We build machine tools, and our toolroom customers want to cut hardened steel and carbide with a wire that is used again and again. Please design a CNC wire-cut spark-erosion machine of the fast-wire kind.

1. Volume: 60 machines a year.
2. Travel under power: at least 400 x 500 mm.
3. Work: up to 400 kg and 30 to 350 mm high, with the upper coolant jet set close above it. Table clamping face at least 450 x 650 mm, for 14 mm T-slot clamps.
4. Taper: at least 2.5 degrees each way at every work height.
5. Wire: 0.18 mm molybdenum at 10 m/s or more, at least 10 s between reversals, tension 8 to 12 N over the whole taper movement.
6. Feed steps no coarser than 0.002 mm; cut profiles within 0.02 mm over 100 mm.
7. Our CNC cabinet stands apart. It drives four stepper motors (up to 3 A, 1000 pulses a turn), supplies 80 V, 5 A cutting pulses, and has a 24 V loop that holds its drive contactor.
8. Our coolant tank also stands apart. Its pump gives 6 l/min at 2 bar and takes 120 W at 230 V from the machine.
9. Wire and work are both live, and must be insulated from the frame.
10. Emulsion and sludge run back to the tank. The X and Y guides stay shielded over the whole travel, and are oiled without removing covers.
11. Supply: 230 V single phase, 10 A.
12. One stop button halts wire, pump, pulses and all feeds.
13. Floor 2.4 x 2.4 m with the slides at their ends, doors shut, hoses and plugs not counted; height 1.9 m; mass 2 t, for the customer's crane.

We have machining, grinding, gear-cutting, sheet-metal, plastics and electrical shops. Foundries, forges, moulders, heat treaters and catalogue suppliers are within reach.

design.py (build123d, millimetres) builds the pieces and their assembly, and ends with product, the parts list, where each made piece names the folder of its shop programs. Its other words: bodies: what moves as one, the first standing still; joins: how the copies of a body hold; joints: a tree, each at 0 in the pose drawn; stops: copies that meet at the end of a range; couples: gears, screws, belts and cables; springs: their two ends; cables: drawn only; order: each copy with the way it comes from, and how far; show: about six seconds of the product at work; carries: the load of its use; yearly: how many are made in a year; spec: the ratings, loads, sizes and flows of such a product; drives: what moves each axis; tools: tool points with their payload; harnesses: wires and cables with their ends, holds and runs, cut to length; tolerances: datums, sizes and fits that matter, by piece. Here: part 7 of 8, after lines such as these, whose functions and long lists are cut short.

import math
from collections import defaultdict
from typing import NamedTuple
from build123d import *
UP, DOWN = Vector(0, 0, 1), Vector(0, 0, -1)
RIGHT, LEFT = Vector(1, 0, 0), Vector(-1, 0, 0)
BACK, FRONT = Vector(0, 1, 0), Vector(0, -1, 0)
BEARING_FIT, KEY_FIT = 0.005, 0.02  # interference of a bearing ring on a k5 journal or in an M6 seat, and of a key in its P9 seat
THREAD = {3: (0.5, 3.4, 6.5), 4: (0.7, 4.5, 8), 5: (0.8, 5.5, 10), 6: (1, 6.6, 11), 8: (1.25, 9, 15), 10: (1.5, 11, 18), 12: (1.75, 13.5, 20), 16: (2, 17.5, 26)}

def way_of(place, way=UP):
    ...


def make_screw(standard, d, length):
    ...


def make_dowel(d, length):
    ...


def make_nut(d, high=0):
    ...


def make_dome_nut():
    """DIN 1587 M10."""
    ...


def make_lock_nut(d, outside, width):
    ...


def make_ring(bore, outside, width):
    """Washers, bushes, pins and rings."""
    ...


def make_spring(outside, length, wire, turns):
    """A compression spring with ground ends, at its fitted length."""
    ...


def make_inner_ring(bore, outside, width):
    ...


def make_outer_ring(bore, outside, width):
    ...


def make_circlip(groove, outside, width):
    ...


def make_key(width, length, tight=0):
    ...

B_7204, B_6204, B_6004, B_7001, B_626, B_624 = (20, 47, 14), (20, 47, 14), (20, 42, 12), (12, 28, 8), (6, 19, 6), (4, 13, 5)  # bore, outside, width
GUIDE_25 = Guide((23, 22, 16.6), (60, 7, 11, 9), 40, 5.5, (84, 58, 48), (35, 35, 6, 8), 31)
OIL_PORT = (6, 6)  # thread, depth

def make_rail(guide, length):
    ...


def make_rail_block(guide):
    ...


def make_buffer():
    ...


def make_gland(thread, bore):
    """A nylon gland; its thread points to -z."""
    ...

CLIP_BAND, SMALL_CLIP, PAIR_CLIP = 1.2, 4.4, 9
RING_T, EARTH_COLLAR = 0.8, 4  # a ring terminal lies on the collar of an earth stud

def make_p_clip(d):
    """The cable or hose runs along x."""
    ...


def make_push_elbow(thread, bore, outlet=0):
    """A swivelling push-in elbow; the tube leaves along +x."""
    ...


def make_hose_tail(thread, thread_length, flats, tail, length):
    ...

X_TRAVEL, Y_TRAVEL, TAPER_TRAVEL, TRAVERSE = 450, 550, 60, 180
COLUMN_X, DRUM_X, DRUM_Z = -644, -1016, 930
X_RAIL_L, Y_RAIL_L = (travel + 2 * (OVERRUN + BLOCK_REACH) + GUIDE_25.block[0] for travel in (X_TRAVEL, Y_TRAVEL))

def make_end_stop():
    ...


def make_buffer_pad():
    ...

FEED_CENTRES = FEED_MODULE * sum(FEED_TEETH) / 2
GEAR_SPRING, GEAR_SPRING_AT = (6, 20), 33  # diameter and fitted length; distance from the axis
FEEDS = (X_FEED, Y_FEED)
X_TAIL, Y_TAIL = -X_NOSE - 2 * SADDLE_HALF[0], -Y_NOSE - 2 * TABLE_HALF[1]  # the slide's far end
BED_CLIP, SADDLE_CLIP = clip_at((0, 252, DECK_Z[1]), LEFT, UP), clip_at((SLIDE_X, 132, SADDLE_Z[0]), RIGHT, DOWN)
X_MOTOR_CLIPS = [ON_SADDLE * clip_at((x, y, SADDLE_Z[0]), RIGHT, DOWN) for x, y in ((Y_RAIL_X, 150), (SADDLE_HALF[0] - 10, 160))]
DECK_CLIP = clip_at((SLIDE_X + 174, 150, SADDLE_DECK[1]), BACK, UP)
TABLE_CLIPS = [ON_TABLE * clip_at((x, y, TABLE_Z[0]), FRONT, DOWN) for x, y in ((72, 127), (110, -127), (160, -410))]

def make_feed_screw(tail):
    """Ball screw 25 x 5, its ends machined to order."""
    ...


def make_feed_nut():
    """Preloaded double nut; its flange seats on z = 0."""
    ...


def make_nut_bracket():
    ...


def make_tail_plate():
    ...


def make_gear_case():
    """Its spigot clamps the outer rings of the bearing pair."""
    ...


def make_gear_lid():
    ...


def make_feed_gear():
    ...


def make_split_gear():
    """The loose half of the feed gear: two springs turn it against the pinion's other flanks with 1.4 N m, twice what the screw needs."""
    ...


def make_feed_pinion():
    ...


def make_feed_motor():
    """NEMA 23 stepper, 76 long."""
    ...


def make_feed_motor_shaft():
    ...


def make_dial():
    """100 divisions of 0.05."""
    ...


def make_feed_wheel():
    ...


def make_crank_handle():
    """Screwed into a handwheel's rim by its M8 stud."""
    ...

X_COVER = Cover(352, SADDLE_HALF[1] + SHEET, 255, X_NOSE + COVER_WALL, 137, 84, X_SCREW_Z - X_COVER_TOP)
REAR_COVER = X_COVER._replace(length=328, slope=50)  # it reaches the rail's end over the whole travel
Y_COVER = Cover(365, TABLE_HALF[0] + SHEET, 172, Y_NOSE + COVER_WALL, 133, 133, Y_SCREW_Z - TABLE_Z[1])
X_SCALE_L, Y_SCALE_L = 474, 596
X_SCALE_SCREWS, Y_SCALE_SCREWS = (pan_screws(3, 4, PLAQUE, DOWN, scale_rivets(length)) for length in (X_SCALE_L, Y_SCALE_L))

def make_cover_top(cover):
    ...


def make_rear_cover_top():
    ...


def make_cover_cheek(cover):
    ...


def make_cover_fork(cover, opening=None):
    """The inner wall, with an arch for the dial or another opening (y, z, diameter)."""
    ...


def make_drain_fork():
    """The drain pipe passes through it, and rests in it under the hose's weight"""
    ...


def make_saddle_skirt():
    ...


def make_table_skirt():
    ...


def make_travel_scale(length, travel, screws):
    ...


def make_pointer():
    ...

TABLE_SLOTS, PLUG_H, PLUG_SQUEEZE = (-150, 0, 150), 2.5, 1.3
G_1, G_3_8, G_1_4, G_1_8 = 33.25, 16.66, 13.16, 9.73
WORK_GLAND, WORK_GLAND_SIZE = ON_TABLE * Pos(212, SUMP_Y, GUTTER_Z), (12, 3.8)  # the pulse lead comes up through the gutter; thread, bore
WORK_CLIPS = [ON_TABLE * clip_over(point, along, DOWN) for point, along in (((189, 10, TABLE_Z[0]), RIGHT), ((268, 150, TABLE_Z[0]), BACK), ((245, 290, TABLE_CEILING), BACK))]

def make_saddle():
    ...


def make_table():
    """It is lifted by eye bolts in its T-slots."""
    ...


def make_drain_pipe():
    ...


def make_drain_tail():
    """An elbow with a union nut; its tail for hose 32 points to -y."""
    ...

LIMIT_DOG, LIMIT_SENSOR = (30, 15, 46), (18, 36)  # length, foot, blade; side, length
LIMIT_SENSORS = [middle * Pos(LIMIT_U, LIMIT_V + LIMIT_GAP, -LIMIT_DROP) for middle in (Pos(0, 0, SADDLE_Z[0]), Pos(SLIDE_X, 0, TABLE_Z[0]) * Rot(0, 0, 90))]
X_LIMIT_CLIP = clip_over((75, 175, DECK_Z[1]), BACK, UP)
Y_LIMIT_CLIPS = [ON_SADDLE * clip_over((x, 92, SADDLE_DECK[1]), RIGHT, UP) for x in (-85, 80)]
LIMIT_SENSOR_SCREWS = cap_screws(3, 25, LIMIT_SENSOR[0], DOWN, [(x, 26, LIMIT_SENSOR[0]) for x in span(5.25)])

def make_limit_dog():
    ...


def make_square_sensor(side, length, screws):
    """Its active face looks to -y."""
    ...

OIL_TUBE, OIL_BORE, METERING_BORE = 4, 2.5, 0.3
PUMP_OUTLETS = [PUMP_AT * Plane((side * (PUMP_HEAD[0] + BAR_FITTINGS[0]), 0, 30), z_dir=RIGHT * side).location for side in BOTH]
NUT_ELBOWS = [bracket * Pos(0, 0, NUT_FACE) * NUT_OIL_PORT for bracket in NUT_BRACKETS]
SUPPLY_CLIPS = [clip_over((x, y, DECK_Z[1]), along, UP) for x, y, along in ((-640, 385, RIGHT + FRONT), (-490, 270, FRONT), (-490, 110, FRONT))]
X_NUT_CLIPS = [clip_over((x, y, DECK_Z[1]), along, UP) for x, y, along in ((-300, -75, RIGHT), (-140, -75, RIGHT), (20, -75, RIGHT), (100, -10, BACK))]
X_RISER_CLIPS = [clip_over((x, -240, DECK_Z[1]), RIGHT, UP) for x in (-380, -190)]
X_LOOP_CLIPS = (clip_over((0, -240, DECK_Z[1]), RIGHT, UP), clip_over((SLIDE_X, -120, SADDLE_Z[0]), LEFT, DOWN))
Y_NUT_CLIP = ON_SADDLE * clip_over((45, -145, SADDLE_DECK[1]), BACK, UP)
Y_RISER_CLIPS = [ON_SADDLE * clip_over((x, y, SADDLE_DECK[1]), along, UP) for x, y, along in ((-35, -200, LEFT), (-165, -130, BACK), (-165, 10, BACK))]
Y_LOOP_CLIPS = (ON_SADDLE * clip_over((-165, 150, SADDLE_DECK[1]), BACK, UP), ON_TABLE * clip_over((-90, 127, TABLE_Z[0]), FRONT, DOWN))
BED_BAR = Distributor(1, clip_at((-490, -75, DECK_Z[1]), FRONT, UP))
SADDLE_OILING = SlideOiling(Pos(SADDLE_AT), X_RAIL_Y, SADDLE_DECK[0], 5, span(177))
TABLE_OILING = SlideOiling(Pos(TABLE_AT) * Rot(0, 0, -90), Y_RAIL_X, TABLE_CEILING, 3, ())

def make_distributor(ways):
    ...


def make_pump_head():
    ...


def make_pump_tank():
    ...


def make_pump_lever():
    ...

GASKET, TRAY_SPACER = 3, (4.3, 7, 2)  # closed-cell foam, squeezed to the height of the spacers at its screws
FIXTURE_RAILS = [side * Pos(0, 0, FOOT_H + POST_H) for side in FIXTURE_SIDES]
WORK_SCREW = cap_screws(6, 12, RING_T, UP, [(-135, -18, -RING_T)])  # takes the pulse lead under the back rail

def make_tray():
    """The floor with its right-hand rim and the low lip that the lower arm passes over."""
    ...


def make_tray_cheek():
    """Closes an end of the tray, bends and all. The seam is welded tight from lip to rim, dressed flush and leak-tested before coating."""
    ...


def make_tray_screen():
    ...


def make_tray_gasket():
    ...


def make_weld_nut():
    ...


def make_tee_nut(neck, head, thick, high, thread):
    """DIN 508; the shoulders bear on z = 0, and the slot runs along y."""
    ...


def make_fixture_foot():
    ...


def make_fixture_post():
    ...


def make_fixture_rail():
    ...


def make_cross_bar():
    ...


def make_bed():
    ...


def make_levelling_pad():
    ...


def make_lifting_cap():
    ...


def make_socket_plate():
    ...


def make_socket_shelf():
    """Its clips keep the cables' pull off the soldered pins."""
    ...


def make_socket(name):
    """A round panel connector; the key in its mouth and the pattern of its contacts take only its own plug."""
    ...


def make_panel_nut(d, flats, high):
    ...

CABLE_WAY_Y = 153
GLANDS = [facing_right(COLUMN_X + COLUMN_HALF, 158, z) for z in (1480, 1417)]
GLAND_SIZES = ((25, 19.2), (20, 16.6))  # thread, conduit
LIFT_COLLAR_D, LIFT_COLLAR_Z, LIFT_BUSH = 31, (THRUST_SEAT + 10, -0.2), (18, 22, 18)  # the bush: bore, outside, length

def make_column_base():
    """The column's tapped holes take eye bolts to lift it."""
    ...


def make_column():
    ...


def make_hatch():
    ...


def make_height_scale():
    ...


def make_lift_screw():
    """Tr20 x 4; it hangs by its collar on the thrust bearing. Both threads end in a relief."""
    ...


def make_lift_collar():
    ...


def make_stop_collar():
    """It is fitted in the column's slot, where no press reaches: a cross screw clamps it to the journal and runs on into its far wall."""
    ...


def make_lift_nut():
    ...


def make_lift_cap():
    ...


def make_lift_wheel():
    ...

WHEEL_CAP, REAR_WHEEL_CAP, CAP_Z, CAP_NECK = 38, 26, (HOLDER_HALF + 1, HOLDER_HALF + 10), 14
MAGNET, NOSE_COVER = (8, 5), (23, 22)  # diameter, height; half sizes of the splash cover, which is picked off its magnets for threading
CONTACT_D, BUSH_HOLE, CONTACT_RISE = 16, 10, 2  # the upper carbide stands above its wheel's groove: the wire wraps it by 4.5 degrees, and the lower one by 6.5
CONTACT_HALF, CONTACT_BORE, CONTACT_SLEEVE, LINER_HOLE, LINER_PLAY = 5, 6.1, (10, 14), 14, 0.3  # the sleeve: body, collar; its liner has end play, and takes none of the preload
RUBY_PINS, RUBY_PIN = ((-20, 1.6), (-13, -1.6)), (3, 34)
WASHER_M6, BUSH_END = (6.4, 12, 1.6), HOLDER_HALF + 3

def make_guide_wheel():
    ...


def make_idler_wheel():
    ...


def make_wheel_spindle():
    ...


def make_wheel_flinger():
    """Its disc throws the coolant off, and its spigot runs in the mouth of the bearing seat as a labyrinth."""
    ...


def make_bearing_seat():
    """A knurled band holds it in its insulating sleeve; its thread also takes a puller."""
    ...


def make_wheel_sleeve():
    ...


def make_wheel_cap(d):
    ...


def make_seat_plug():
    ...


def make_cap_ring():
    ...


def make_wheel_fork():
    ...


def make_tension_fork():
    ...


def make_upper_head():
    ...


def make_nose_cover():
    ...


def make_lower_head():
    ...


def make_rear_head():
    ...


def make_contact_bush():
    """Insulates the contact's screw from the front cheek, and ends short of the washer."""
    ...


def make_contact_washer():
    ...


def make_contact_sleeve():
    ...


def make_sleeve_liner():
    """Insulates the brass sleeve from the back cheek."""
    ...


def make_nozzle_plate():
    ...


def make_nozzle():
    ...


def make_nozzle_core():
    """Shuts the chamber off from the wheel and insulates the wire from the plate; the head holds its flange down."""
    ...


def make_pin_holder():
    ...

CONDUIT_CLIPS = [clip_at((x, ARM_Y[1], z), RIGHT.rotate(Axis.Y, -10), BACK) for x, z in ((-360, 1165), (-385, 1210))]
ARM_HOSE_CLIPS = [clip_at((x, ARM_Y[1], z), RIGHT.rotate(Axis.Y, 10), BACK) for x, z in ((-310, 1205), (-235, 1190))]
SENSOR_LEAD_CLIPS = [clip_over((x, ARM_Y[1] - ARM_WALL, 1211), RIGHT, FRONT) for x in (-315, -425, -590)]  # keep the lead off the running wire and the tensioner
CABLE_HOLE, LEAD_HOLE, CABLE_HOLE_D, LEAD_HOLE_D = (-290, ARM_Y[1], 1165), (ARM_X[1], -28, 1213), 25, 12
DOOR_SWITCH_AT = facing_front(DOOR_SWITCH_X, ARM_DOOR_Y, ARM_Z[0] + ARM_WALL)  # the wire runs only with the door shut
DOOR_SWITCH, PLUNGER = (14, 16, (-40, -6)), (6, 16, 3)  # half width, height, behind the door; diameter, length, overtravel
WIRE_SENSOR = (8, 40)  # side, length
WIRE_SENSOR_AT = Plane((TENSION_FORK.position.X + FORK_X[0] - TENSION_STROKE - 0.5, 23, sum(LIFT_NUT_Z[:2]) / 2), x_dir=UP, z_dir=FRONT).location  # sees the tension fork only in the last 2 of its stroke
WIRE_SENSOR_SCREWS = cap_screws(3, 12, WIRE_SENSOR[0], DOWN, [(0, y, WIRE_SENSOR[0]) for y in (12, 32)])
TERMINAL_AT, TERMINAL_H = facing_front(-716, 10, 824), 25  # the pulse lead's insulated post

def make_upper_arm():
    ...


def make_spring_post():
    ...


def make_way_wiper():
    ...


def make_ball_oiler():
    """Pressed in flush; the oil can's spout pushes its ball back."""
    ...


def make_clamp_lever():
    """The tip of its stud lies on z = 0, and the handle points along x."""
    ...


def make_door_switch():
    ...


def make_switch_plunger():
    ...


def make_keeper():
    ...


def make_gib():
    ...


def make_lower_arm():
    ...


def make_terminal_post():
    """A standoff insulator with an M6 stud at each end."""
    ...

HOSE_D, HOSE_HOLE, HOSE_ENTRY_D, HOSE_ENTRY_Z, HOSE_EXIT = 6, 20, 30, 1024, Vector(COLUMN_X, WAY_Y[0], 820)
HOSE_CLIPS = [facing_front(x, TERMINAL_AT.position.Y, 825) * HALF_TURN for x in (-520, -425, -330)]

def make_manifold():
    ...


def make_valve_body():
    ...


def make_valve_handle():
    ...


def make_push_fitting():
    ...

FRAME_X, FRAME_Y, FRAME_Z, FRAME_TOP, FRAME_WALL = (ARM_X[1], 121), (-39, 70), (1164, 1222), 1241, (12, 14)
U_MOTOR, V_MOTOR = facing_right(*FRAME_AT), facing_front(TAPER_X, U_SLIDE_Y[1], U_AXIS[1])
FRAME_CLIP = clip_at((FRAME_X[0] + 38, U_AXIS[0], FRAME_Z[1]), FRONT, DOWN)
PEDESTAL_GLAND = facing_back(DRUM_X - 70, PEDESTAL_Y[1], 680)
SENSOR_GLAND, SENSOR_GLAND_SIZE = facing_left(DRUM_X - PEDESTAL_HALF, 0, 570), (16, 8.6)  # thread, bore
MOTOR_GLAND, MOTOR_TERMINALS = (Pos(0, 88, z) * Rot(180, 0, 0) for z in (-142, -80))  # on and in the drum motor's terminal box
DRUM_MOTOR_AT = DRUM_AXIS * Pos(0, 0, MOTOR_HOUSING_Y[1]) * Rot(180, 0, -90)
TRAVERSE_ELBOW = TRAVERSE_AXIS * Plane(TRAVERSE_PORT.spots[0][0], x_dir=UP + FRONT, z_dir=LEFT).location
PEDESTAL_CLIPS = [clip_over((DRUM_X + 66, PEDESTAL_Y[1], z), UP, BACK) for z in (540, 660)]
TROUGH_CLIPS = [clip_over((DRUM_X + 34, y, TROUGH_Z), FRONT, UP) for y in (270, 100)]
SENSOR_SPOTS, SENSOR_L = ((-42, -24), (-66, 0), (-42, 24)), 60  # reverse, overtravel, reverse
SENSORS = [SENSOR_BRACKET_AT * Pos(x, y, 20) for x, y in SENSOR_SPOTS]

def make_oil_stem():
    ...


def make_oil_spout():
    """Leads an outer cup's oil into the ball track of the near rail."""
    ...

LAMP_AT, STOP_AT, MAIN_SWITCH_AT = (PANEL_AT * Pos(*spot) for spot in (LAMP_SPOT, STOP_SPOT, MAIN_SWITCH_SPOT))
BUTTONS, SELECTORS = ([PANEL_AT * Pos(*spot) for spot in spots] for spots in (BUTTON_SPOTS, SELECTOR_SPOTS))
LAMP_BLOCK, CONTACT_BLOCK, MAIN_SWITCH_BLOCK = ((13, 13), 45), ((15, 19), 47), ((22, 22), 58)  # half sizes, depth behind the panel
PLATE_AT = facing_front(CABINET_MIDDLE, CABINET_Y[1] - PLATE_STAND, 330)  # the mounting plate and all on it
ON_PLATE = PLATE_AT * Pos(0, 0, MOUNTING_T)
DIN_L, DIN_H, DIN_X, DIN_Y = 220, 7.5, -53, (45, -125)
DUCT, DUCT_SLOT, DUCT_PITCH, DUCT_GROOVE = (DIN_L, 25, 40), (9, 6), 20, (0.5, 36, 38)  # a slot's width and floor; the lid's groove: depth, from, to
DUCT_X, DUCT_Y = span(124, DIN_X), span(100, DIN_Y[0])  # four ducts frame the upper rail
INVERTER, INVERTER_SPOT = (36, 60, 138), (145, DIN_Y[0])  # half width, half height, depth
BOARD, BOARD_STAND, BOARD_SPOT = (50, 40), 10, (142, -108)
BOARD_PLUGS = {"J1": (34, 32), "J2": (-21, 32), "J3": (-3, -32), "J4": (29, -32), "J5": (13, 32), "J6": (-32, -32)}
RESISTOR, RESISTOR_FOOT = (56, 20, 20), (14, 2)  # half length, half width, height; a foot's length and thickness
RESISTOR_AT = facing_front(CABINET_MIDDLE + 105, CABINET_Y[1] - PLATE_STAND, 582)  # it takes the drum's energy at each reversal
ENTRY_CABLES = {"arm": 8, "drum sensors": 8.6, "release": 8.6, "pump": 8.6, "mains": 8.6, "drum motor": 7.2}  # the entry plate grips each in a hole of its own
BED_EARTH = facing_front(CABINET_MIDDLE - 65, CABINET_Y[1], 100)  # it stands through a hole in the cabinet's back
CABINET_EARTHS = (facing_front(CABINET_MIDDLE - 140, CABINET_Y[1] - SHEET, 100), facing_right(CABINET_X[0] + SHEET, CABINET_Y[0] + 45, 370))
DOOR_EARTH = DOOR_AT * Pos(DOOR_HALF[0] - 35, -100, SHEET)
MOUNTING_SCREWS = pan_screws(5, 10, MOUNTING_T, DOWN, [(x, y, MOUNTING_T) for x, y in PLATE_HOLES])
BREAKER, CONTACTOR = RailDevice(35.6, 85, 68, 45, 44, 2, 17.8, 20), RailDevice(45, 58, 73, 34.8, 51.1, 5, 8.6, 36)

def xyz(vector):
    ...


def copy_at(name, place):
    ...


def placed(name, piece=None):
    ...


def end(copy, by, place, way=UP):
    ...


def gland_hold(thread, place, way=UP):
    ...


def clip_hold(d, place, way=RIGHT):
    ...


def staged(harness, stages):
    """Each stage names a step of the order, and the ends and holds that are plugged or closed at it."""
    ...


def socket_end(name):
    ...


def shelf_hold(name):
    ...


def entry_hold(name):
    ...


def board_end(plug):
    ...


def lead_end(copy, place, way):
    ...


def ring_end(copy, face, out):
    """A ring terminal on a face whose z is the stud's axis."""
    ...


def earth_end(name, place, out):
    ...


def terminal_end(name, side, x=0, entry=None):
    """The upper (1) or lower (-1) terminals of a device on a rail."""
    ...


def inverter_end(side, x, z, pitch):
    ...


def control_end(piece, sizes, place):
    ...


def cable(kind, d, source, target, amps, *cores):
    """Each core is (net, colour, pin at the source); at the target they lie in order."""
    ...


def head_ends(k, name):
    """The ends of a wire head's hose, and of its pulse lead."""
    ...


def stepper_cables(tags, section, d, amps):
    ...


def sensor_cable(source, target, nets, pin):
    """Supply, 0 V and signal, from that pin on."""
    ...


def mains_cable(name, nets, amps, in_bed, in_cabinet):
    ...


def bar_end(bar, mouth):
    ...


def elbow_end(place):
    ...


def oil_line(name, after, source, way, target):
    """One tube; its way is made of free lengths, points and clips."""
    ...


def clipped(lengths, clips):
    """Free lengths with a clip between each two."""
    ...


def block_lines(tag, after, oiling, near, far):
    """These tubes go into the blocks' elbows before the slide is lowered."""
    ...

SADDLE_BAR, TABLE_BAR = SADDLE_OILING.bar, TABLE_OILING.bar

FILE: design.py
OIL_LINES = [
    oil_line("Oil supply", "Column base-1", end("Oil pump head-1", "fitting", PUMP_OUTLETS[0]),
             [205, [-685, 505, 455], [-680, 468, 480], SUPPLY_CLIPS[0], *clipped((205, 165, 160), SUPPLY_CLIPS[1:])], bar_end(BED_BAR, BED_BAR.end(-1))),
    oil_line("Oil to traverse nut", copy_at("Oil elbow", TRAVERSE_ELBOW), end("Oil pump head-1", "fitting", PUMP_OUTLETS[1]),
             [275, [-885, 500, 455], [-905, 465, 478], [-945, 375, 490], PEDESTAL_CLIPS[0], 125, PEDESTAL_CLIPS[1], 175, [-972, 345, 740], TROUGH_CLIPS[0], 180, TROUGH_CLIPS[1], 135],
             elbow_end(TRAVERSE_ELBOW)),
    oil_line("Oil to X nut", copy_at("Oil elbow", NUT_ELBOWS[0]), bar_end(BED_BAR, BED_BAR.outlet(0)), [*clipped((165, 165, 165, 120, 125), X_NUT_CLIPS), [98, 42, 485]],
             elbow_end(NUT_ELBOWS[0])),
    oil_line("Oil to saddle", "@saddle", bar_end(BED_BAR, BED_BAR.end(1)),
             [*clipped((195, 200, 200), X_RISER_CLIPS), X_LOOP_CLIPS[0], 470, [105, -240, 460], [170, -180, 492], [105, -120, 524], X_LOOP_CLIPS[1], 175, [-85, -150, 522]],
             bar_end(SADDLE_BAR, SADDLE_BAR.outlet(1))),
    oil_line("Oil to Y nut", copy_at("Oil elbow", NUT_ELBOWS[1]), bar_end(SADDLE_BAR, SADDLE_BAR.outlet(-1)), [190, [-15, -228, 555], [2, -215, 608], Y_NUT_CLIP, 115], elbow_end(NUT_ELBOWS[1])),
    oil_line("Oil to table", "@table", bar_end(SADDLE_BAR, SADDLE_BAR.outlet(0)),
             [224, [-25, -222, 550], [-6, -215, 605], [-28, -210, 631], Y_RISER_CLIPS[0], *clipped((170, 145, 145), Y_RISER_CLIPS[1:]), Y_LOOP_CLIPS[0],
              480, [-212, 340, 619], [-175, 390, 643], [-137, 340, 668], Y_LOOP_CLIPS[1], 160], bar_end(TABLE_BAR, TABLE_BAR.outlet(0))),
    *block_lines("X", "@saddle", SADDLE_OILING, 49, (115, 130, 165, 130, 150)),
    *block_lines("Y", "@table", TABLE_OILING, 65, (140, 161, 155)),
]

SHELF_RUN, PULSE_AMPS, INVERTER_AMPS, PUMP_AMPS, SUPPLY_AMPS = 81, 5, 5, 0.8, 0.4
MAINS_AMPS = INVERTER_AMPS + PUMP_AMPS + SUPPLY_AMPS
STOP_LOOP = ("DRIVES_STOP_IN", "DRIVES_STOP_OUT")  # the stop button's second contact, free of the machine's own supply

MACHINE_HARNESSES = [
    {"name": "Hoses and pulse leads",
     "ends": {"socket": socket_end("wire pulses"), "post": ring_end("Terminal post-1", TERMINAL_AT * Pos(0, 0, TERMINAL_H), RIGHT), **head_ends(0, "upper"), **head_ends(1, "lower")},
     "holds": {"shelf": shelf_hold("wire pulses"), "neck": {"at": [-655, 145, 765], "along": xyz(UP)}, "column": gland_hold(20, GLANDS[1]),
               "arm": clip_hold(GLAND_SIZES[1][1], CONDUIT_CLIPS[1]), **{name: clip_hold(PAIR_CLIP, clip) for name, clip in zip(("upper middle", "upper tip"), ARM_HOSE_CLIPS)},
               **{name: clip_hold(PAIR_CLIP, clip, LEFT) for name, clip in zip(("root", "lower middle", "lower tip"), HOSE_CLIPS)}},
     "runs": [["socket", SHELF_RUN, "shelf", 1060, [-900, -90, 215], [-770, 0, 240], [-660, CABLE_WAY_Y, 440], "neck", 740, [-650, 140, 1000], [-625, 150, 1380], "column"],
              ["upper valve", 527, [-620, 195, HOSE_ENTRY_Z], [-618, 172, 1046], [-612, 163, 1100], [-606, 158, 1380], "column"],
              {"via": ["column", 426, [-505, 158, 1408], [-488, 158, 1360], [-486, 160, 1255], [-468, 128, 1155], [-425, 72, 1168], "arm"], "cover": "conduit 12"},
              ["arm", 71, "upper middle", 77, "upper tip", 282, [-165, 95, 1135], [-95, 85, 1102], "upper nozzle"],
              ["upper tip", 200, [-175, 75, 1150], [-165, 55, 1115], [-140, 40, 1125], "upper contact"],
              ["lower valve", 545, [-668, 195, HOSE_ENTRY_Z], [-668, 160, 980], [-650, 150, 850], xyz(HOSE_EXIT + BACK * 60), xyz(HOSE_EXIT + FRONT * 30), [-605, -8, 816], "root",
               96, "lower middle", 96, "lower tip", 325, [-230, -16, 822], [-110, -33, 856], "lower nozzle"],
              ["neck", 250, xyz(HOSE_EXIT + (-5, 60, 0)), xyz(HOSE_EXIT + (-5, -35, 0)), [-665, -14, 823], "post"], ["post", 195, [-620, -18, 820], "root"],
              ["lower tip", 272, [-230, -16, 815], [-120, -36, 819], "lower contact"]],
     "wires": [["Pulse minus", source, target, "2.5 mm2 flex black", PULSE_AMPS]
               for source, target in (("socket.1", "upper contact.1"), ("socket.2", "post.1"), ("post.1", "lower contact.1"))],
     "cables": [{"kind": "black PU hose 6x4", "d": HOSE_D, "from": f"{name} valve", "to": f"{name} nozzle"} for name in ("upper", "lower")]},
    {"name": "Upper arm",
     "ends": {"socket": socket_end("taper"), "U": end("U motor case-1", "JST PH 4", U_MOTOR * Pos(0, 0, -34), DOWN),
              "V": end("V motor case-1", "JST PH 4", V_MOTOR * Pos(-21.15, 0, -26), LEFT), "board": board_end("J4"),
              "door switch": lead_end("Door switch case-1", DOOR_SWITCH_AT * Pos(0, DOOR_SWITCH[1], -12), BACK),
              "wire sensor": lead_end("Wire sensor-1", WIRE_SENSOR_AT * Pos(0, WIRE_SENSOR[1], WIRE_SENSOR[0] / 2), BACK)},
     "holds": {"shelf": shelf_hold("taper"), "entry": entry_hold("arm"), "riser": {"at": [-634, CABLE_WAY_Y, 400], "along": xyz(UP)}, "column": gland_hold(25, GLANDS[0]),
               "arm": clip_hold(GLAND_SIZES[0][1], CONDUIT_CLIPS[0]), "fork": {"at": [-275, 24, 1166], "along": [0.6, -0.8, 0]}, "frame": clip_hold(SMALL_CLIP, FRAME_CLIP, LEFT),
               **{f"sensor lead {k}": clip_hold(SMALL_CLIP, clip, LEFT) for k, clip in enumerate(SENSOR_LEAD_CLIPS, 1)}},
     "runs": [["socket", SHELF_RUN, "shelf", 755, [-900, -140, 215], [-715, 0, 240], "riser"],
              ["board", 300, [-598, -580, 185], [-650, -600, 140], [-712, -540, 113], "entry", 800, [-680, -300, 175], [-670, 0, 190], "riser"],
              {"via": ["riser", 1170, [-629, CABLE_WAY_Y, 760], [-620, 140, 900], [-630, 140, 1400], "column"], "cover": "ties"},
              {"via": ["column", 552, [-490, 158, 1463], [-460, 158, 1390], [-463, 164, 1250], [-448, 140, 1115], [-400, 74, 1118], "arm"], "cover": "conduit 14"},
              {"via": ["arm", 101, [-315, 62, 1158], [-290, 44, 1165], "fork"], "cover": "ties"}, ["fork", 80, [-245, 0, 1180], "U"],
              ["fork", 200, [-245, -22, 1195], list(LEAD_HOLE), xyz(RIGHT * FRAME_WALL[0] + LEAD_HOLE), "frame", 270, [-150, 120, 1205], [-140, 200, 1192], "V"],
              ["fork", 102, [-254, -20, 1158], "door switch"], ["fork", 145, [-255, 2, 1178], [-250, 12, 1204], [-280, 32, 1211], "sensor lead 1",
               110.5, "sensor lead 2", 165.5, "sensor lead 3", 215, [-675, 34, 1214], [-708, 30, 1188], [-680, 22, 1166], "wire sensor"]],
     "cables": [*stepper_cables("UV", 0.22, 4.4, 1.3), sensor_cable("board", "wire sensor", ("STOP_OK", "0V", "WIRE_BREAK"), 3),
                cable("2x0.25 flexible cable", 4, "board", "door switch", 0.4, ("STOP_OK", "brown", 1), ("DOOR_OK", "blue", 2))]},
    # It is laid on the open bed, clipped under saddle and table as each is lowered, and plugged as each motor goes on.
    staged({"name": "Cross table", "after": copy_at("P-clip 12", BED_CLIP),
     "ends": {"socket": socket_end("feed"), **{tag: end(f"Feed motor case-{k + 1}", "JST VH 4", FEEDS[k] * Pos(FEED_CENTRES + 28.2, 0, -60), RIGHT) for k, tag in enumerate("XY")},
              **{f"{tag} limit": lead_end(f"Limit sensor-{k + 1}", LIMIT_SENSORS[k] * Pos(0, LIMIT_SENSOR[1], LIMIT_SENSOR[0] / 2), BACK) for k, tag in enumerate("XY")},
              "pulses": socket_end("work pulses"), "work": ring_end("Fixture rail-2", WORK_SCREW.at(FIXTURE_RAILS[1]).places(RING_T, -1)[0], RIGHT + BACK)},
     "holds": {"shelf": shelf_hold("feed"), "pulse shelf": shelf_hold("work pulses"), "pair": {"at": [-1040, -115, 205], "along": xyz(RIGHT)},
               "bed": clip_hold(12, BED_CLIP), "saddle": clip_hold(12, SADDLE_CLIP), "fork": {"at": [0, 120, 522.8], "along": xyz(RIGHT)},
               "rib": clip_hold(6, X_MOTOR_CLIPS[0]), "motor": clip_hold(6, X_MOTOR_CLIPS[1]), "deck": clip_hold(PAIR_CLIP, DECK_CLIP),
               **{f"table {k + 1}": clip_hold(6 if k else PAIR_CLIP, clip) for k, clip in enumerate(TABLE_CLIPS)}, "port": {"at": [95, 236, 400], "along": xyz(UP)},
               "X lead": clip_hold(SMALL_CLIP, X_LIMIT_CLIP, LEFT), **{f"Y lead {k + 1}": clip_hold(SMALL_CLIP, clip, LEFT) for k, clip in enumerate(Y_LIMIT_CLIPS)},
               **{f"work {k + 1}": clip_hold(SMALL_CLIP, clip) for k, clip in enumerate(WORK_CLIPS)}, "gutter": gland_hold(WORK_GLAND_SIZE[0], WORK_GLAND)},
     "runs": [["socket", SHELF_RUN, "shelf", 120, "pair"], ["pulses", SHELF_RUN, "pulse shelf", 120, "pair"],
              {"via": ["pair", 1515, [-900, -125, 165], [-560, -150, 160], [-190, -150, 165], [-10, 0, 170], [90, 215, 320], "port"], "cover": "ties"},
              ["port", 155, [92, 240, 445], [55, 240, 472], "bed"],
              ["port", 135, [88, 232, 455], [80, 210, 474], "X lead", 95, "X limit"],
              ["fork", 270, [75, 100, 545], [118, 88, 590], [95, 90, 626], "Y lead 2", 170, "Y lead 1", 110, [-180, 66, 624], "Y limit"],
              {"via": ["bed", 470, [-150, 240, 464], [-215, 180, 492], [-150, 120, 520], "saddle"], "cover": "spiral"},
              ["saddle", 47, "fork"], ["fork", 183, "rib", 89, "motor", 105, [310, 140, 525], "X"],
              ["fork", 245, [75, 95, 545], [113, 82, 608], [117, 110, 626], "deck", 520, [118, 355, 620], [67, 412, 644], [16, 355, 664], "table 1", 262, "table 2", 293, "table 3", 105,
               [95, -355, 678], "Y"],
              ["table 1", 210, [45, 130, 663], "work 1", 195, [215, 150, 663], "work 2", 165, [215, 300, 668], "work 3", 145, [170, 470, 712], "gutter", 160, [150, 505, 850], "work"]],
     "wires": [["Pulse plus", "pulses.1", "work.1", "2.5 mm2 flex grey", PULSE_AMPS]],
     "cables": [*stepper_cables("XY", 0.5, 5.8, 2.8),
                *[sensor_cable("socket", f"{tag} limit", [f"{tag} limit {net}" for net in ("+24V", "0V", "signal")], pin) for tag, pin in zip("XY", (9, 12))]]},
           {"@saddle": ("saddle", "rib", "motor"), "@X gear case": ("X",), "Limit sensor-2": ("Y limit",), copy_at("P-clip 4", Y_LIMIT_CLIPS[0]): ("Y lead 1", "Y lead 2"),
            copy_at("P-clip 9", DECK_CLIP): ("deck",), "@table": ("table 1", "table 2", "table 3", "work 1", "work 2", "work 3"), "@Y gear case": ("Y",),
            "Gland M12-1": ("gutter",), "Fixture rail-2": ("work",)}),
    {"name": "Drum motor",
     "ends": {"inverter": inverter_end(-1, 0, 115, 7), "motor": {**end("Drum motor case-1", "screw", DRUM_MOTOR_AT * MOTOR_TERMINALS), "row": xyz(UP), "pitch": 8}},
     "holds": {"entry": entry_hold("drum motor"), "pedestal": gland_hold(20, PEDESTAL_GLAND), "box": gland_hold(20, DRUM_MOTOR_AT * MOTOR_GLAND, DOWN)},
     "runs": [["inverter", 385, [-640, -630, 200], [-700, -620, 115], [-727, -550, 104], "entry", 1425, [-735, -300, 165], [-740, 0, 160], [-900, 170, 200], [DRUM_X - 12, CABLE_WAY_Y + 10, 440],
               [-1070, 250, 660], "pedestal"],
              {"via": ["pedestal", 450, [-1090, 450, 700], [-1095, 510, 805], [-1100, 450, 910], "box"], "cover": "conduit 12"}, ["box", 75, "motor"]],
     "cables": [cable("4x0.75 screened flexible cable", ENTRY_CABLES["drum motor"], "inverter", "motor", 1.9,
                      ("Drum U", "brown", 1), ("Drum V", "black", 2), ("Drum W", "grey", 3), ("PE", "green-yellow", 4))]},
    {"name": "Drum sensors",
     "ends": {"board": board_end("J3"), **{f"sensor {k}": lead_end(f"Sensor-{k}", place * Pos(0, 0, -SENSOR_L), DOWN) for k, place in enumerate(SENSORS, 1)}},
     "holds": {"entry": entry_hold("drum sensors"), "pedestal": gland_hold(SENSOR_GLAND_SIZE[0], SENSOR_GLAND), "fork": {"at": [-1192, 0, 620], "along": xyz(UP)}},
     "runs": [{"via": ["board", 250, [-626, -570, 188], [-670, -590, 155], [-712, -540, 131], "entry", 1300, [-705, -300, 170], [-705, 0, 160], [-900, 120, 230],
                       [DRUM_X + 5, CABLE_WAY_Y - 15, 440], [-1060, 20, 560], "pedestal", 85, [-1183, 0, 582], "fork"], "cover": "ties"},
              *[["fork", length, f"sensor {k}"] for k, length in enumerate((85, 78, 85), 1)]],
     "cables": [sensor_cable("board", f"sensor {k}", ("+24V_FUSED", "0V", net), 3 * k - 2) for k, net in enumerate(("END_1", "OVERTRAVEL", "END_2"), 1)]},
    {"name": "Pulse release and stop loop", "ends": {"socket": socket_end("release"), "board": board_end("J6"), "terminals": terminal_end("stop terminals", -1)},
     "holds": {"shelf": shelf_hold("release"), "entry": entry_hold("release"), "fork": {"at": [-727, -535, 142], "along": xyz(FRONT)}},
     "runs": [["socket", SHELF_RUN, "shelf", 660, [-900, -222, 215], [-790, -230, 205], [-750, -300, 190], "entry", 56, "fork"],
              ["fork", 165, [-692, -580, 165], [-654, -560, 190], "board"], ["fork", 160, [-755, -575, 140], [-790, -550, 138], "terminals"]],
     "cables": [cable("3x0.25 screened flexible cable", 4.4, "socket", "board", 0.02, ("PULSE_IN", "brown", 1), ("PULSE_OUT", "black", 2), ("0V", "blue", 3)),
                cable("2x0.5 flexible cable", 4.6, "socket", "terminals", 0.4, *zip(STOP_LOOP, ("brown", "blue"), (4, 5)))]},
    mains_cable("mains", ("L", "N", "PE"), MAINS_AMPS, (645, [-900, -200, 170], [-810, -230, 165], [-780, -300, 162]), (285, [-748, -535, 113], [-820, -560, 112], [-898, -522, 130])),
    mains_cable("pump", ("Pump L", "Pump N", "PE"), PUMP_AMPS, (685, [-900, -170, 170], [-790, -205, 170], [-762, -300, 170]), (240, [-746, -535, 131], [-800, -560, 128], [-858, -522, 138])),
    {"name": "Drum brake",
     "ends": {"resistor": {**end("Braking resistor-1", "lead", RESISTOR_AT * Pos(RESISTOR[0], -12, RESISTOR[2] / 2), RIGHT), "row": xyz(BACK), "pitch": 6},
              "inverter": inverter_end(1, 24, 105, 7)},
     "runs": [["resistor", 205, [-560, -520, 560], [-572, -585, 495], "inverter"]],
     "wires": [[net, f"resistor.{k}", f"inverter.{k}", "0.75 mm2 silicone white", 0.5] for k, net in enumerate(("DC link plus", "Brake"), 1)]},
    {"name": "Door earth", "ends": {"cabinet": earth_end("Earth stud", CABINET_EARTHS[1], DOWN), "door": earth_end("Earth stud", DOOR_EARTH, UP)},
     "runs": [["cabinet", 230, [-965, -610, 280], "door"]], "wires": [["PE", "cabinet.1", "door.1", "2.5 mm2 flex green-yellow"]]},
]


# ---------------------------------------------------------------- the cabinet's looms
# Single wires, dressed by hand; their points are (x, y, z) on the mounting plate. Mains wires lie low in the ducts, the 24 V wires above them.

MAINS_LEVEL, CONTROL_LEVEL, PLUG_LEVEL = 13, 29, 75
BRANCH, FERRULE_RUN, DUCT_RUN, PANEL_LANE = 14, 16, 21, 211  # from a fork to its branch's bend; straight at a terminal, and at a duct; between the controls
WIRED_AFTER = copy_at("Pan screw M5x10", MOUNTING_SCREWS.at(PLATE_AT).places(sense=-1)[0])


def on_plate(point):
    return xyz((ON_PLATE * Pos(point)).position)


def plate_point(terminal):
    return tuple(xyz((ON_PLATE.inverse() * Pos(terminal["at"])).position))


def drop(ends, tag, level):
    """From a terminal through the nearest slot of the nearest duct, to a fork in it."""
    x, y, z = plate_point(ends[tag])
    lane = min(DUCT_Y, key=lambda duct: abs(duct - y))
    side, slot = math.copysign(1, lane - y), DIN_X + DUCT_PITCH * round((x - DIN_X) / DUCT_PITCH)
    return [tag, (x, y + side * FERRULE_RUN, z), (slot, lane - side * DUCT_RUN, level), (slot, lane, level), (slot + BRANCH, lane, level)]


def forks_of(ways, *tags):
    return [ways[tag][-1] for tag in tags]


def loom(name, ends, trunk, branches, wires):
    """The trunk joins two ends; a branch leads from an end to a fork, which is a point of the trunk or of an earlier branch."""
    forks = {point: f"fork {k}" for k, point in enumerate(dict.fromkeys(branch[-1] for branch in branches), 1)}
    holds, runs = {}, []
    for way in (trunk, *branches):
        via = [way[0]]
        for before, item in zip(way, way[1:]):
            via.append(item if item in ends else forks.get(item) or on_plate(item))
            if item in forks and forks[item] not in holds:
                holds[forks[item]] = {"at": on_plate(item), "along": xyz(way_of(ON_PLATE, (Vector(item) - before).normalized()))}
            if item in forks or item in ends:
                runs.append({"via": via, "dressed": True})
                via = via[-1:]
    return {"name": name, "after": WIRED_AFTER, "ends": ends, "holds": holds, "runs": runs, "wires": wires}


def chain(net, size, amps, *pins):
    """Where it goes on from a terminal, both wires lie in a twin ferrule."""
    return [[net, source, target, size, amps] for source, target in zip(pins, pins[1:])]


def both_poles(name, amps, *stops):
    """Each stop is an end, or an end and its first pin."""
    stops = [(stop, 1) if isinstance(stop, str) else stop for stop in stops]
    return [wire for k, (pole, colour) in enumerate((("L", "black"), ("N", "blue")))
            for wire in chain(f"{name} {pole}".strip(), f"1.5 mm2 {colour}", amps, *[f"{tag}.{pin + k}" for tag, pin in stops])]


def mains_loom():
    """From the power supply along the lower duct, up the left one and along the upper one to the main switch."""
    poles, left, (low, top), level = -CONTACTOR.pitch * 1.5, DUCT_X[0], DUCT_Y, MAINS_LEVEL
    ends = {"supply": terminal_end("supply", -1), "pump out": terminal_end("pump contactor", -1, poles), "drum out": terminal_end("drum contactor", -1, poles),
            "overload": terminal_end("overload", 1), "pump": terminal_end("pump terminals", 1), "breaker out": terminal_end("breaker", -1), "mains": terminal_end("mains terminals", 1),
            "breaker in": terminal_end("breaker", 1), "drum in": terminal_end("drum contactor", 1, poles), "pump in": terminal_end("pump contactor", 1, poles)}
    ways = {tag: drop(ends, tag, level) for tag in ends}
    ends |= {"inverter": inverter_end(1, 0, 70, 7), "switch": control_end("Main switch block", MAIN_SWITCH_BLOCK, MAIN_SWITCH_AT)}
    (x, _, z), (switch_x, switch_y, _) = plate_point(ends["inverter"]), plate_point(ends["switch"])
    ways["inverter"] = ["inverter", (x, top, z), (x, top, level), (x - BRANCH, top, level)]
    trunk = [*ways.pop("supply")[:-1], *forks_of(ways, "pump out", "drum out", "breaker out"), (left, low, level), (left, top, level),
             *forks_of(ways, "breaker in", "drum in", "pump in", "inverter"), (switch_x, top, level), (switch_x, switch_y, level), "switch"]
    return loom("Cabinet mains", ends, trunk, ways.values(), [
        *both_poles("", MAINS_AMPS, "mains", "switch"), *both_poles("Switched", MAINS_AMPS, ("switch", 3), "breaker in"),
        *both_poles("Protected", INVERTER_AMPS + PUMP_AMPS, "breaker out", "drum in"), *both_poles("Protected", PUMP_AMPS, "drum in", "pump in"),
        *both_poles("Protected", SUPPLY_AMPS, "breaker out", "supply"), *both_poles("Inverter", INVERTER_AMPS, "drum out", "inverter"),
        *chain("Pump switched L", "1.5 mm2 black", PUMP_AMPS, "pump out.1", "overload.1"), *chain("Pump L", "1.5 mm2 black", PUMP_AMPS, "overload.2", "pump.1"),
        *chain("Pump N", "1.5 mm2 blue", PUMP_AMPS, "pump out.2", "pump.2"), ["PE", "mains.3", "inverter.3", "1.5 mm2 green-yellow"], ["PE", "pump.3", "supply.3", "1.5 mm2 green-yellow"]])


def control_loom():
    """From the relay board up the right duct and along the back of the panel; a branch in the upper duct serves the power supply, the timer and the contactors' coils."""
    coil, right, top, level, middle = CONTACTOR.pitch * 1.5, DUCT_X[1], DUCT_Y[1], CONTROL_LEVEL, BOARD_SPOT[1]
    ends = {"drum coil": terminal_end("drum contactor", 1, coil), "pump coil": terminal_end("pump contactor", 1, coil), "timer": terminal_end("timer", 1),
            "supply": terminal_end("supply", 1), "stop loop": terminal_end("stop terminals", 1)}
    ways = {tag: drop(ends, tag, level) for tag in ends}
    ways["drum coil"][-1:] = [*forks_of(ways, "pump coil", "timer", "supply"), (right, top, level), (right, top - BRANCH, level)]
    ways["stop loop"] += [(right, DUCT_Y[0], level), (right, DUCT_Y[0] + BRANCH, level)]

    switches = zip(("drum button", "pump button", "drum selector", "pump selector", "guard selector"), (*BUTTONS, *SELECTORS))
    panel = {"lamp": control_end("Lamp block", LAMP_BLOCK, LAMP_AT), "stop": {**control_end("Stop block", CONTACT_BLOCK, STOP_AT), "pitch": 7},
             **{tag: control_end("Contact block", CONTACT_BLOCK, place) for tag, place in switches}}
    for tag, terminal in panel.items():
        x, y, _ = plate_point(terminal)
        to_lane, to_riser = [(x, PANEL_LANE, level), (x + BRANCH, PANEL_LANE, level)], [(right, PANEL_LANE - k * BRANCH, level) for k in (1, 2)]
        ends[tag], ways[tag] = terminal, [tag, (x, y, PLUG_LEVEL), *(to_lane if x + BRANCH < right else to_riser)]

    for plug in ("J1", "J5", "J2"):
        x, y, _ = Vector(BOARD_SPOT) + BOARD_PLUGS[plug]
        ends[plug], ways[plug] = board_end(plug), [plug, (x, y, PLUG_LEVEL), (x, middle, PLUG_LEVEL), (x - BRANCH, middle, PLUG_LEVEL)]
        if plug == "J5":
            fork = (x, y - BRANCH, PLUG_LEVEL)
            ways[plug].insert(2, fork)
            ends["inverter"], ways["inverter"] = inverter_end(-1, x - INVERTER_SPOT[0], PLUG_LEVEL, 4), ["inverter", fork]

    trunk = [*ways.pop("J1")[:-1], *forks_of(ways, "J5", "J2"), (right, middle, PLUG_LEVEL), (right, middle, level), *forks_of(ways, "stop loop", "drum coil", "guard selector"),
             (right, PANEL_LANE, level), *forks_of(ways, "drum selector", "drum button"), *reversed(ways.pop("lamp"))]
    signals = (("DRUM_ON", "J2.1", "drum button.1", "drum selector.2"), ("DRUM_RUN", "J2.2", "drum button.2"),
               ("PUMP_ON", "J2.3", "pump button.1", "pump selector.2"), ("PUMP_RUN", "J2.4", "pump button.2"),
               ("+24V_FUSED", "J2.6", "stop.1", "lamp.1", "timer.1"), ("STOP_OK", "J2.7", "stop.2"), ("TRAVEL_OK", "J2.8", "guard selector.1"),
               ("SAFE", "J2.9", "guard selector.2", "drum selector.1", "pump selector.1"),
               ("SAFE", "J5.1", "timer.2"), ("DRUM_HOLD", "timer.4", "drum coil.1"),
               ("PUMP_RUN", "J5.2", "pump coil.1"), ("FORWARD", "J5.4", "inverter.1"), ("REVERSE", "J5.5", "inverter.2"))
    returns = (("J2.5", "lamp.2"), ("J5.3", "pump coil.2", "drum coil.2", "timer.3"), ("J5.6", "inverter.3"))
    return loom("Cabinet controls", ends, trunk, ways.values(), [
        ["+24V", "supply.1", "J1.1", "0.75 mm2 red", 1.2], ["0V", "supply.2", "J1.2", "0.75 mm2 white", 1.2],
        *[wire for net, *pins in signals for wire in chain(net, "0.5 mm2 blue", 0.4, *pins)],
        *[[net, f"stop loop.{k}", f"stop.{k + 2}", "0.5 mm2 orange", 0.4] for k, net in enumerate(STOP_LOOP, 1)],
        *[wire for pins in returns for wire in chain("0V", "0.5 mm2 white", 0.3, *pins)]])


def earth_loom():
    ends = {"terminals": terminal_end("earth terminals", -1), "cabinet": earth_end("Earth stud", CABINET_EARTHS[0], UP), "bed": earth_end("Earth bolt", BED_EARTH, UP)}
    return {"name": "Earth", "after": WIRED_AFTER, "ends": ends, "runs": [["terminals", 85, "cabinet"], ["terminals", 95, "bed"]],
            "wires": [["PE", f"terminals.{pin}", f"{tag}.1", "2.5 mm2 green-yellow"] for pin, tag in ((1, "cabinet"), (2, "bed"))]}


HARNESSES = [*MACHINE_HARNESSES, mains_loom(), control_loom(), earth_loom(), *OIL_LINES]


# ---------------------------------------------------------------- assembly

if __name__ == "__main__":
    assembly = Compound(children=[
        *placed("Bed", make_bed()),  # Bed
        *placed("Levelling pad", make_levelling_pad()),  # Levelling pad
        *placed("Lifting cap", make_lifting_cap()),  # Lifting cap
        *placed("Socket plate", make_socket_plate()),  # Socket plate
        *placed("Socket shelf", make_socket_shelf()),  # Socket shelf
        *placed("Wire pulse socket", make_socket("wire pulses")),  # Wire pulse socket
        *placed("Work pulse socket", make_socket("work pulses")),  # Work pulse socket
        *placed("Feed socket", make_socket("feed")),  # Feed socket
        *placed("Taper socket", make_socket("taper")),  # Taper socket
        *placed("Pump outlet", make_socket("pump")),  # Pump outlet
        *placed("Mains inlet", make_socket("mains")),  # Mains inlet
        *placed("Release socket", make_socket("release")),  # Release socket
        *placed("Panel nut", make_panel_nut(20, 24, 3)),  # Panel nut
        *placed("Small panel nut", make_panel_nut(16, 19, 3)),  # Small panel nut
        *placed("Connector nut", make_panel_nut(20, 24, 3)),  # Connector nut
        *placed("X rail", make_rail(GUIDE_25, X_RAIL_L)),  # X rail
        *placed("X block", make_rail_block(GUIDE_25)),  # X block
        *placed("Y rail", make_rail(GUIDE_25, Y_RAIL_L)),  # Y rail
        *placed("Y block", make_rail_block(GUIDE_25)),  # Y block
        *placed("Buffer", make_buffer()),  # Buffer
        *placed("End stop", make_end_stop()),  # End stop
        *placed("Buffer pad", make_buffer_pad()),  # Buffer pad
        *placed("Saddle", make_saddle()),  # Saddle
        *placed("Table", make_table()),  # Table
        *placed("Counterbore plug", make_ring(0, THREAD[6][2] + PLUG_SQUEEZE, PLUG_H)),  # Counterbore plug
        *placed("X ball screw", make_feed_screw(X_TAIL)),  # X ball screw
        *placed("X ball nut", make_feed_nut()),  # X ball nut
        *placed("Y ball screw", make_feed_screw(Y_TAIL)),  # Y ball screw
        *placed("Y ball nut", make_feed_nut()),  # Y ball nut
        *placed("Nut bracket", make_nut_bracket()),  # Nut bracket
        *placed("Bearing 7204 outer ring", make_outer_ring(*B_7204)),  # Bearing 7204 outer ring
        *placed("Bearing 7204 inner ring", make_inner_ring(*B_7204)),  # Bearing 7204 inner ring
        *placed("Lock nut M20", make_lock_nut(20, 32, 10)),  # Lock nut M20
        *placed("Tail plate", make_tail_plate()),  # Tail plate
        *placed("Bearing 6004 outer ring", make_outer_ring(*B_6004)),  # Bearing 6004 outer ring
        *placed("Bearing 6004 inner ring", make_inner_ring(*B_6004)),  # Bearing 6004 inner ring
        *placed("Tail circlip", make_circlip(19, 24.2, 1.2)),  # Tail circlip
        *placed("Gear case", make_gear_case()),  # Gear case
        *placed("Gear lid", make_gear_lid()),  # Gear lid
        *placed("Feed motor case", make_feed_motor()),  # Feed motor case
        *placed("Feed motor shaft", make_feed_motor_shaft()),  # Feed motor shaft
        *placed("Feed pinion", make_feed_pinion()),  # Feed pinion
        *placed("Feed gear", make_feed_gear()),  # Feed gear
        *placed("Split gear", make_split_gear()),  # Split gear
        *placed("Gear spring", make_spring(*GEAR_SPRING, 0.8, 9)),  # Gear spring
        *placed("Gear circlip", make_circlip(30.3, 37.5, 1.5)),  # Gear circlip
        *placed("Key 5x16", make_key(5, 16, KEY_FIT)),  # Key 5x16
        *placed("Dial", make_dial()),  # Dial
        *placed("Feed handwheel", make_feed_wheel()),  # Feed handwheel
        *placed("Crank handle", make_crank_handle()),  # Crank handle
        *placed("Washer M10", make_ring(10.5, 20, 2)),  # Washer M10
        *placed("Dome nut M10", make_dome_nut()),  # Dome nut M10
        *placed("Dowel 6x28", make_dowel(6, 28)),  # Dowel 6x28
        *placed("Dowel 8x40", make_dowel(8, 40)),  # Dowel 8x40
        *placed("Dowel 8x24", make_dowel(8, 24)),  # Dowel 8x24
        *placed("Dowel 5x20", make_dowel(5, 20)),  # Dowel 5x20
        *placed("Dowel 5x30", make_dowel(5, 30)),  # Dowel 5x30
        *placed("Limit dog", make_limit_dog()),  # Limit dog
        *placed("Limit sensor", make_square_sensor(*LIMIT_SENSOR, LIMIT_SENSOR_SCREWS)),  # Limit sensor
        *placed("Oil pump head", make_pump_head()),  # Oil pump head
        *placed("Oil pump tank", make_pump_tank()),  # Oil pump tank
        *placed("Oil pump lever", make_pump_lever()),  # Oil pump lever
        *placed("Oil distributor 1", make_distributor(1)),  # Oil distributor 1
        *placed("Oil distributor 3", make_distributor(3)),  # Oil distributor 3
        *placed("Oil distributor 5", make_distributor(5)),  # Oil distributor 5
        *placed("Oil elbow", make_push_elbow(OIL_PORT[0], OIL_BORE, METERING_BORE)),  # Oil elbow
        *placed("Oil stem", make_oil_stem()),  # Oil stem
        *placed("Oil spout", make_oil_spout()),  # Oil spout
        *placed("Deck drain tail", make_hose_tail(G_3_8, 9, 22, 16, 36)),  # Deck drain tail
        *placed("X cover top", make_cover_top(X_COVER)),  # X cover top
        *placed("X cover cheek", make_cover_cheek(X_COVER)),  # X cover cheek
        *placed("X cover fork", make_cover_fork(X_COVER)),  # X cover fork
        *placed("Rear cover top", make_rear_cover_top()),  # Rear cover top
        *placed("Rear cover cheek", make_cover_cheek(REAR_COVER)),  # Rear cover cheek
        *placed("Y cover top", make_cover_top(Y_COVER)),  # Y cover top
        *placed("Y cover cheek", make_cover_cheek(Y_COVER)),  # Y cover cheek
        *placed("Y cover fork", make_cover_fork(Y_COVER)),  # Y cover fork
        *placed("Y drain fork", make_drain_fork()),  # Y drain fork
        *placed("Saddle skirt", make_saddle_skirt()),  # Saddle skirt
        *placed("Table skirt", make_table_skirt()),  # Table skirt
        *placed("X scale", make_travel_scale(X_SCALE_L, X_TRAVEL, X_SCALE_SCREWS)),  # X scale
        *placed("Y scale", make_travel_scale(Y_SCALE_L, Y_TRAVEL, Y_SCALE_SCREWS)),  # Y scale
        *placed("Pointer", make_pointer()),  # Pointer
        *placed("Tray", make_tray()),  # Tray
        *placed("Tray cheek", make_tray_cheek()),  # Tray cheek
        *placed("Tray screen", make_tray_screen()),  # Tray screen
        *placed("Tray gasket", make_tray_gasket()),  # Tray gasket
        *placed("Tray spacer", make_ring(*TRAY_SPACER)),  # Tray spacer
        *placed("Weld nut", make_weld_nut()),  # Weld nut
        *placed("Drain pipe", make_drain_pipe()),  # Drain pipe
        *placed("Drain tail", make_drain_tail()),  # Drain tail
        *placed("T-nut 14", make_tee_nut(13.7, 22, 8, 16, 12)),  # T-nut 14
        *placed("T-nut 10", make_tee_nut(9.7, 15, 6, 12, 8)),  # T-nut 10
        *placed("Fixture foot", make_fixture_foot()),  # Fixture foot
        *placed("Fixture post", make_fixture_post()),  # Fixture post
        *placed("Fixture rail", make_fixture_rail()),  # Fixture rail
        *placed("Cross bar", make_cross_bar()),  # Cross bar
        *placed("Column base", make_column_base()),  # Column base
        *placed("Column", make_column()),  # Column
        *placed("Hatch", make_hatch()),  # Hatch
        *placed("Height scale", make_height_scale()),  # Height scale
        *placed("Gland M25", make_gland(*GLAND_SIZES[0])),  # Gland M25
        *placed("Gland M20", make_gland(*GLAND_SIZES[1])),  # Gland M20
        *placed("Gland M16", make_gland(*SENSOR_GLAND_SIZE)),  # Gland M16
        *placed("Gland M12", make_gland(*WORK_GLAND_SIZE)),  # Gland M12
        *placed("Lift screw", make_lift_screw()),  # Lift screw
        *placed("Lift nut", make_lift_nut()),  # Lift nut

        *placed("Stop collar", make_stop_collar()),  # Stop collar
        *placed("Thrust bearing race", make_ring(21, 35, 6.95)),  # Thrust bearing race
        *placed("Thrust bearing washer", make_ring(20, 34.6, 3)),  # Thrust bearing washer
        *placed("Lift cap", make_lift_cap()),  # Lift cap
        *placed("Lift collar", make_lift_collar()),  # Lift collar
        *placed("Lift bush", make_ring(*LIFT_BUSH)),  # Lift bush
        *placed("Lift handwheel", make_lift_wheel()),  # Lift handwheel
        *placed("Guide wheel", make_guide_wheel()),  # Guide wheel
        *placed("Idler wheel", make_idler_wheel()),  # Idler wheel
        *placed("Wheel spindle", make_wheel_spindle()),  # Wheel spindle
        *placed("Wheel flinger", make_wheel_flinger()),  # Wheel flinger
        *placed("Bearing 624 outer ring", make_outer_ring(*B_624)),  # Bearing 624 outer ring
        *placed("Bearing 624 inner ring", make_inner_ring(*B_624)),  # Bearing 624 inner ring
        *placed("Bearing seat", make_bearing_seat()),  # Bearing seat
        *placed("Wheel sleeve", make_wheel_sleeve()),  # Wheel sleeve
        *placed("Wheel cap", make_wheel_cap(WHEEL_CAP)),  # Wheel cap
        *placed("Cap ring", make_cap_ring()),  # Cap ring
        *placed("Rear wheel cap", make_wheel_cap(REAR_WHEEL_CAP)),  # Rear wheel cap
        *placed("Seat plug", make_seat_plug()),  # Seat plug
        *placed("Wheel fork", make_wheel_fork()),  # Wheel fork
        *placed("Upper head", make_upper_head()),  # Upper head
        *placed("Nose cover", make_nose_cover()),  # Nose cover
        *placed("Cover magnet", make_ring(0, *MAGNET)),  # Cover magnet
        *placed("Lower head", make_lower_head()),  # Lower head
        *placed("Rear head", make_rear_head()),  # Rear head
        *placed("Carbide contact", make_ring(CONTACT_BORE, CONTACT_D, 2 * CONTACT_HALF)),  # Carbide contact
        *placed("Contact bush", make_contact_bush()),  # Contact bush
        *placed("Contact washer", make_contact_washer()),  # Contact washer
        *placed("Contact sleeve", make_contact_sleeve()),  # Contact sleeve
        *placed("Sleeve liner", make_sleeve_liner()),  # Sleeve liner
        *placed("Nut M3", make_nut(3)),  # Nut M3
        *placed("Nut M4", make_nut(4)),  # Nut M4
        *placed("Washer M6", make_ring(*WASHER_M6)),  # Washer M6
        *placed("Nut M6", make_nut(6)),  # Nut M6
        *placed("Nozzle plate", make_nozzle_plate()),  # Nozzle plate
        *placed("Nozzle", make_nozzle()),  # Nozzle
        *placed("Nozzle core", make_nozzle_core()),  # Nozzle core
        *placed("Push elbow", make_push_elbow(5, 4)),  # Push elbow
        *placed("Manifold", make_manifold()),  # Manifold
        *placed("Manifold plug", make_screw("ISO4026", G_1_8, 8)),  # Manifold plug
        *placed("Inlet tail", make_hose_tail(G_3_8, 9, 19, 12, 36)),  # Inlet tail
        *placed("Valve body", make_valve_body()),  # Valve body
        *placed("Valve handle", make_valve_handle()),  # Valve handle
        *placed("Push fitting", make_push_fitting()),  # Push fitting
        *placed("P-clip 4", make_p_clip(SMALL_CLIP)),  # P-clip 4
        *placed("P-clip 6", make_p_clip(6)),  # P-clip 6
        *placed("P-clip 7", make_p_clip(7)),  # P-clip 7
        *placed("P-clip 9", make_p_clip(PAIR_CLIP)),  # P-clip 9
        *placed("P-clip 12", make_p_clip(12)),  # P-clip 12
        *placed("P-clip 17", make_p_clip(GLAND_SIZES[1][1])),  # P-clip 17
        *placed("P-clip 19", make_p_clip(GLAND_SIZES[0][1])),  # P-clip 19
        *placed("Pin holder", make_pin_holder()),  # Pin holder
        *placed("Ruby pin", make_ring(0, *RUBY_PIN)),  # Ruby pin
        *placed("Lower arm", make_lower_arm()),  # Lower arm
        *placed("Terminal post", make_terminal_post()),  # Terminal post
        *placed("Wire sensor", make_square_sensor(*WIRE_SENSOR, WIRE_SENSOR_SCREWS)),  # Wire sensor
        *placed("Door switch case", make_door_switch()),  # Door switch case
        *placed("Door switch plunger", make_switch_plunger()),  # Door switch plunger
        *placed("Upper arm", make_upper_arm()),  # Upper arm
        *placed("Keeper", make_keeper()),  # Keeper
        *placed("Gib", make_gib()),  # Gib
        *placed("Clamp lever", make_clamp_lever()),  # Clamp lever
        *placed("Way wiper", make_way_wiper()),  # Way wiper
        *placed("Ball oiler", make_ball_oiler()),  # Ball oiler
        *placed("Tension fork", make_tension_fork()),  # Tension fork
        *placed("Spring post", make_spring_post()),  # Spring post
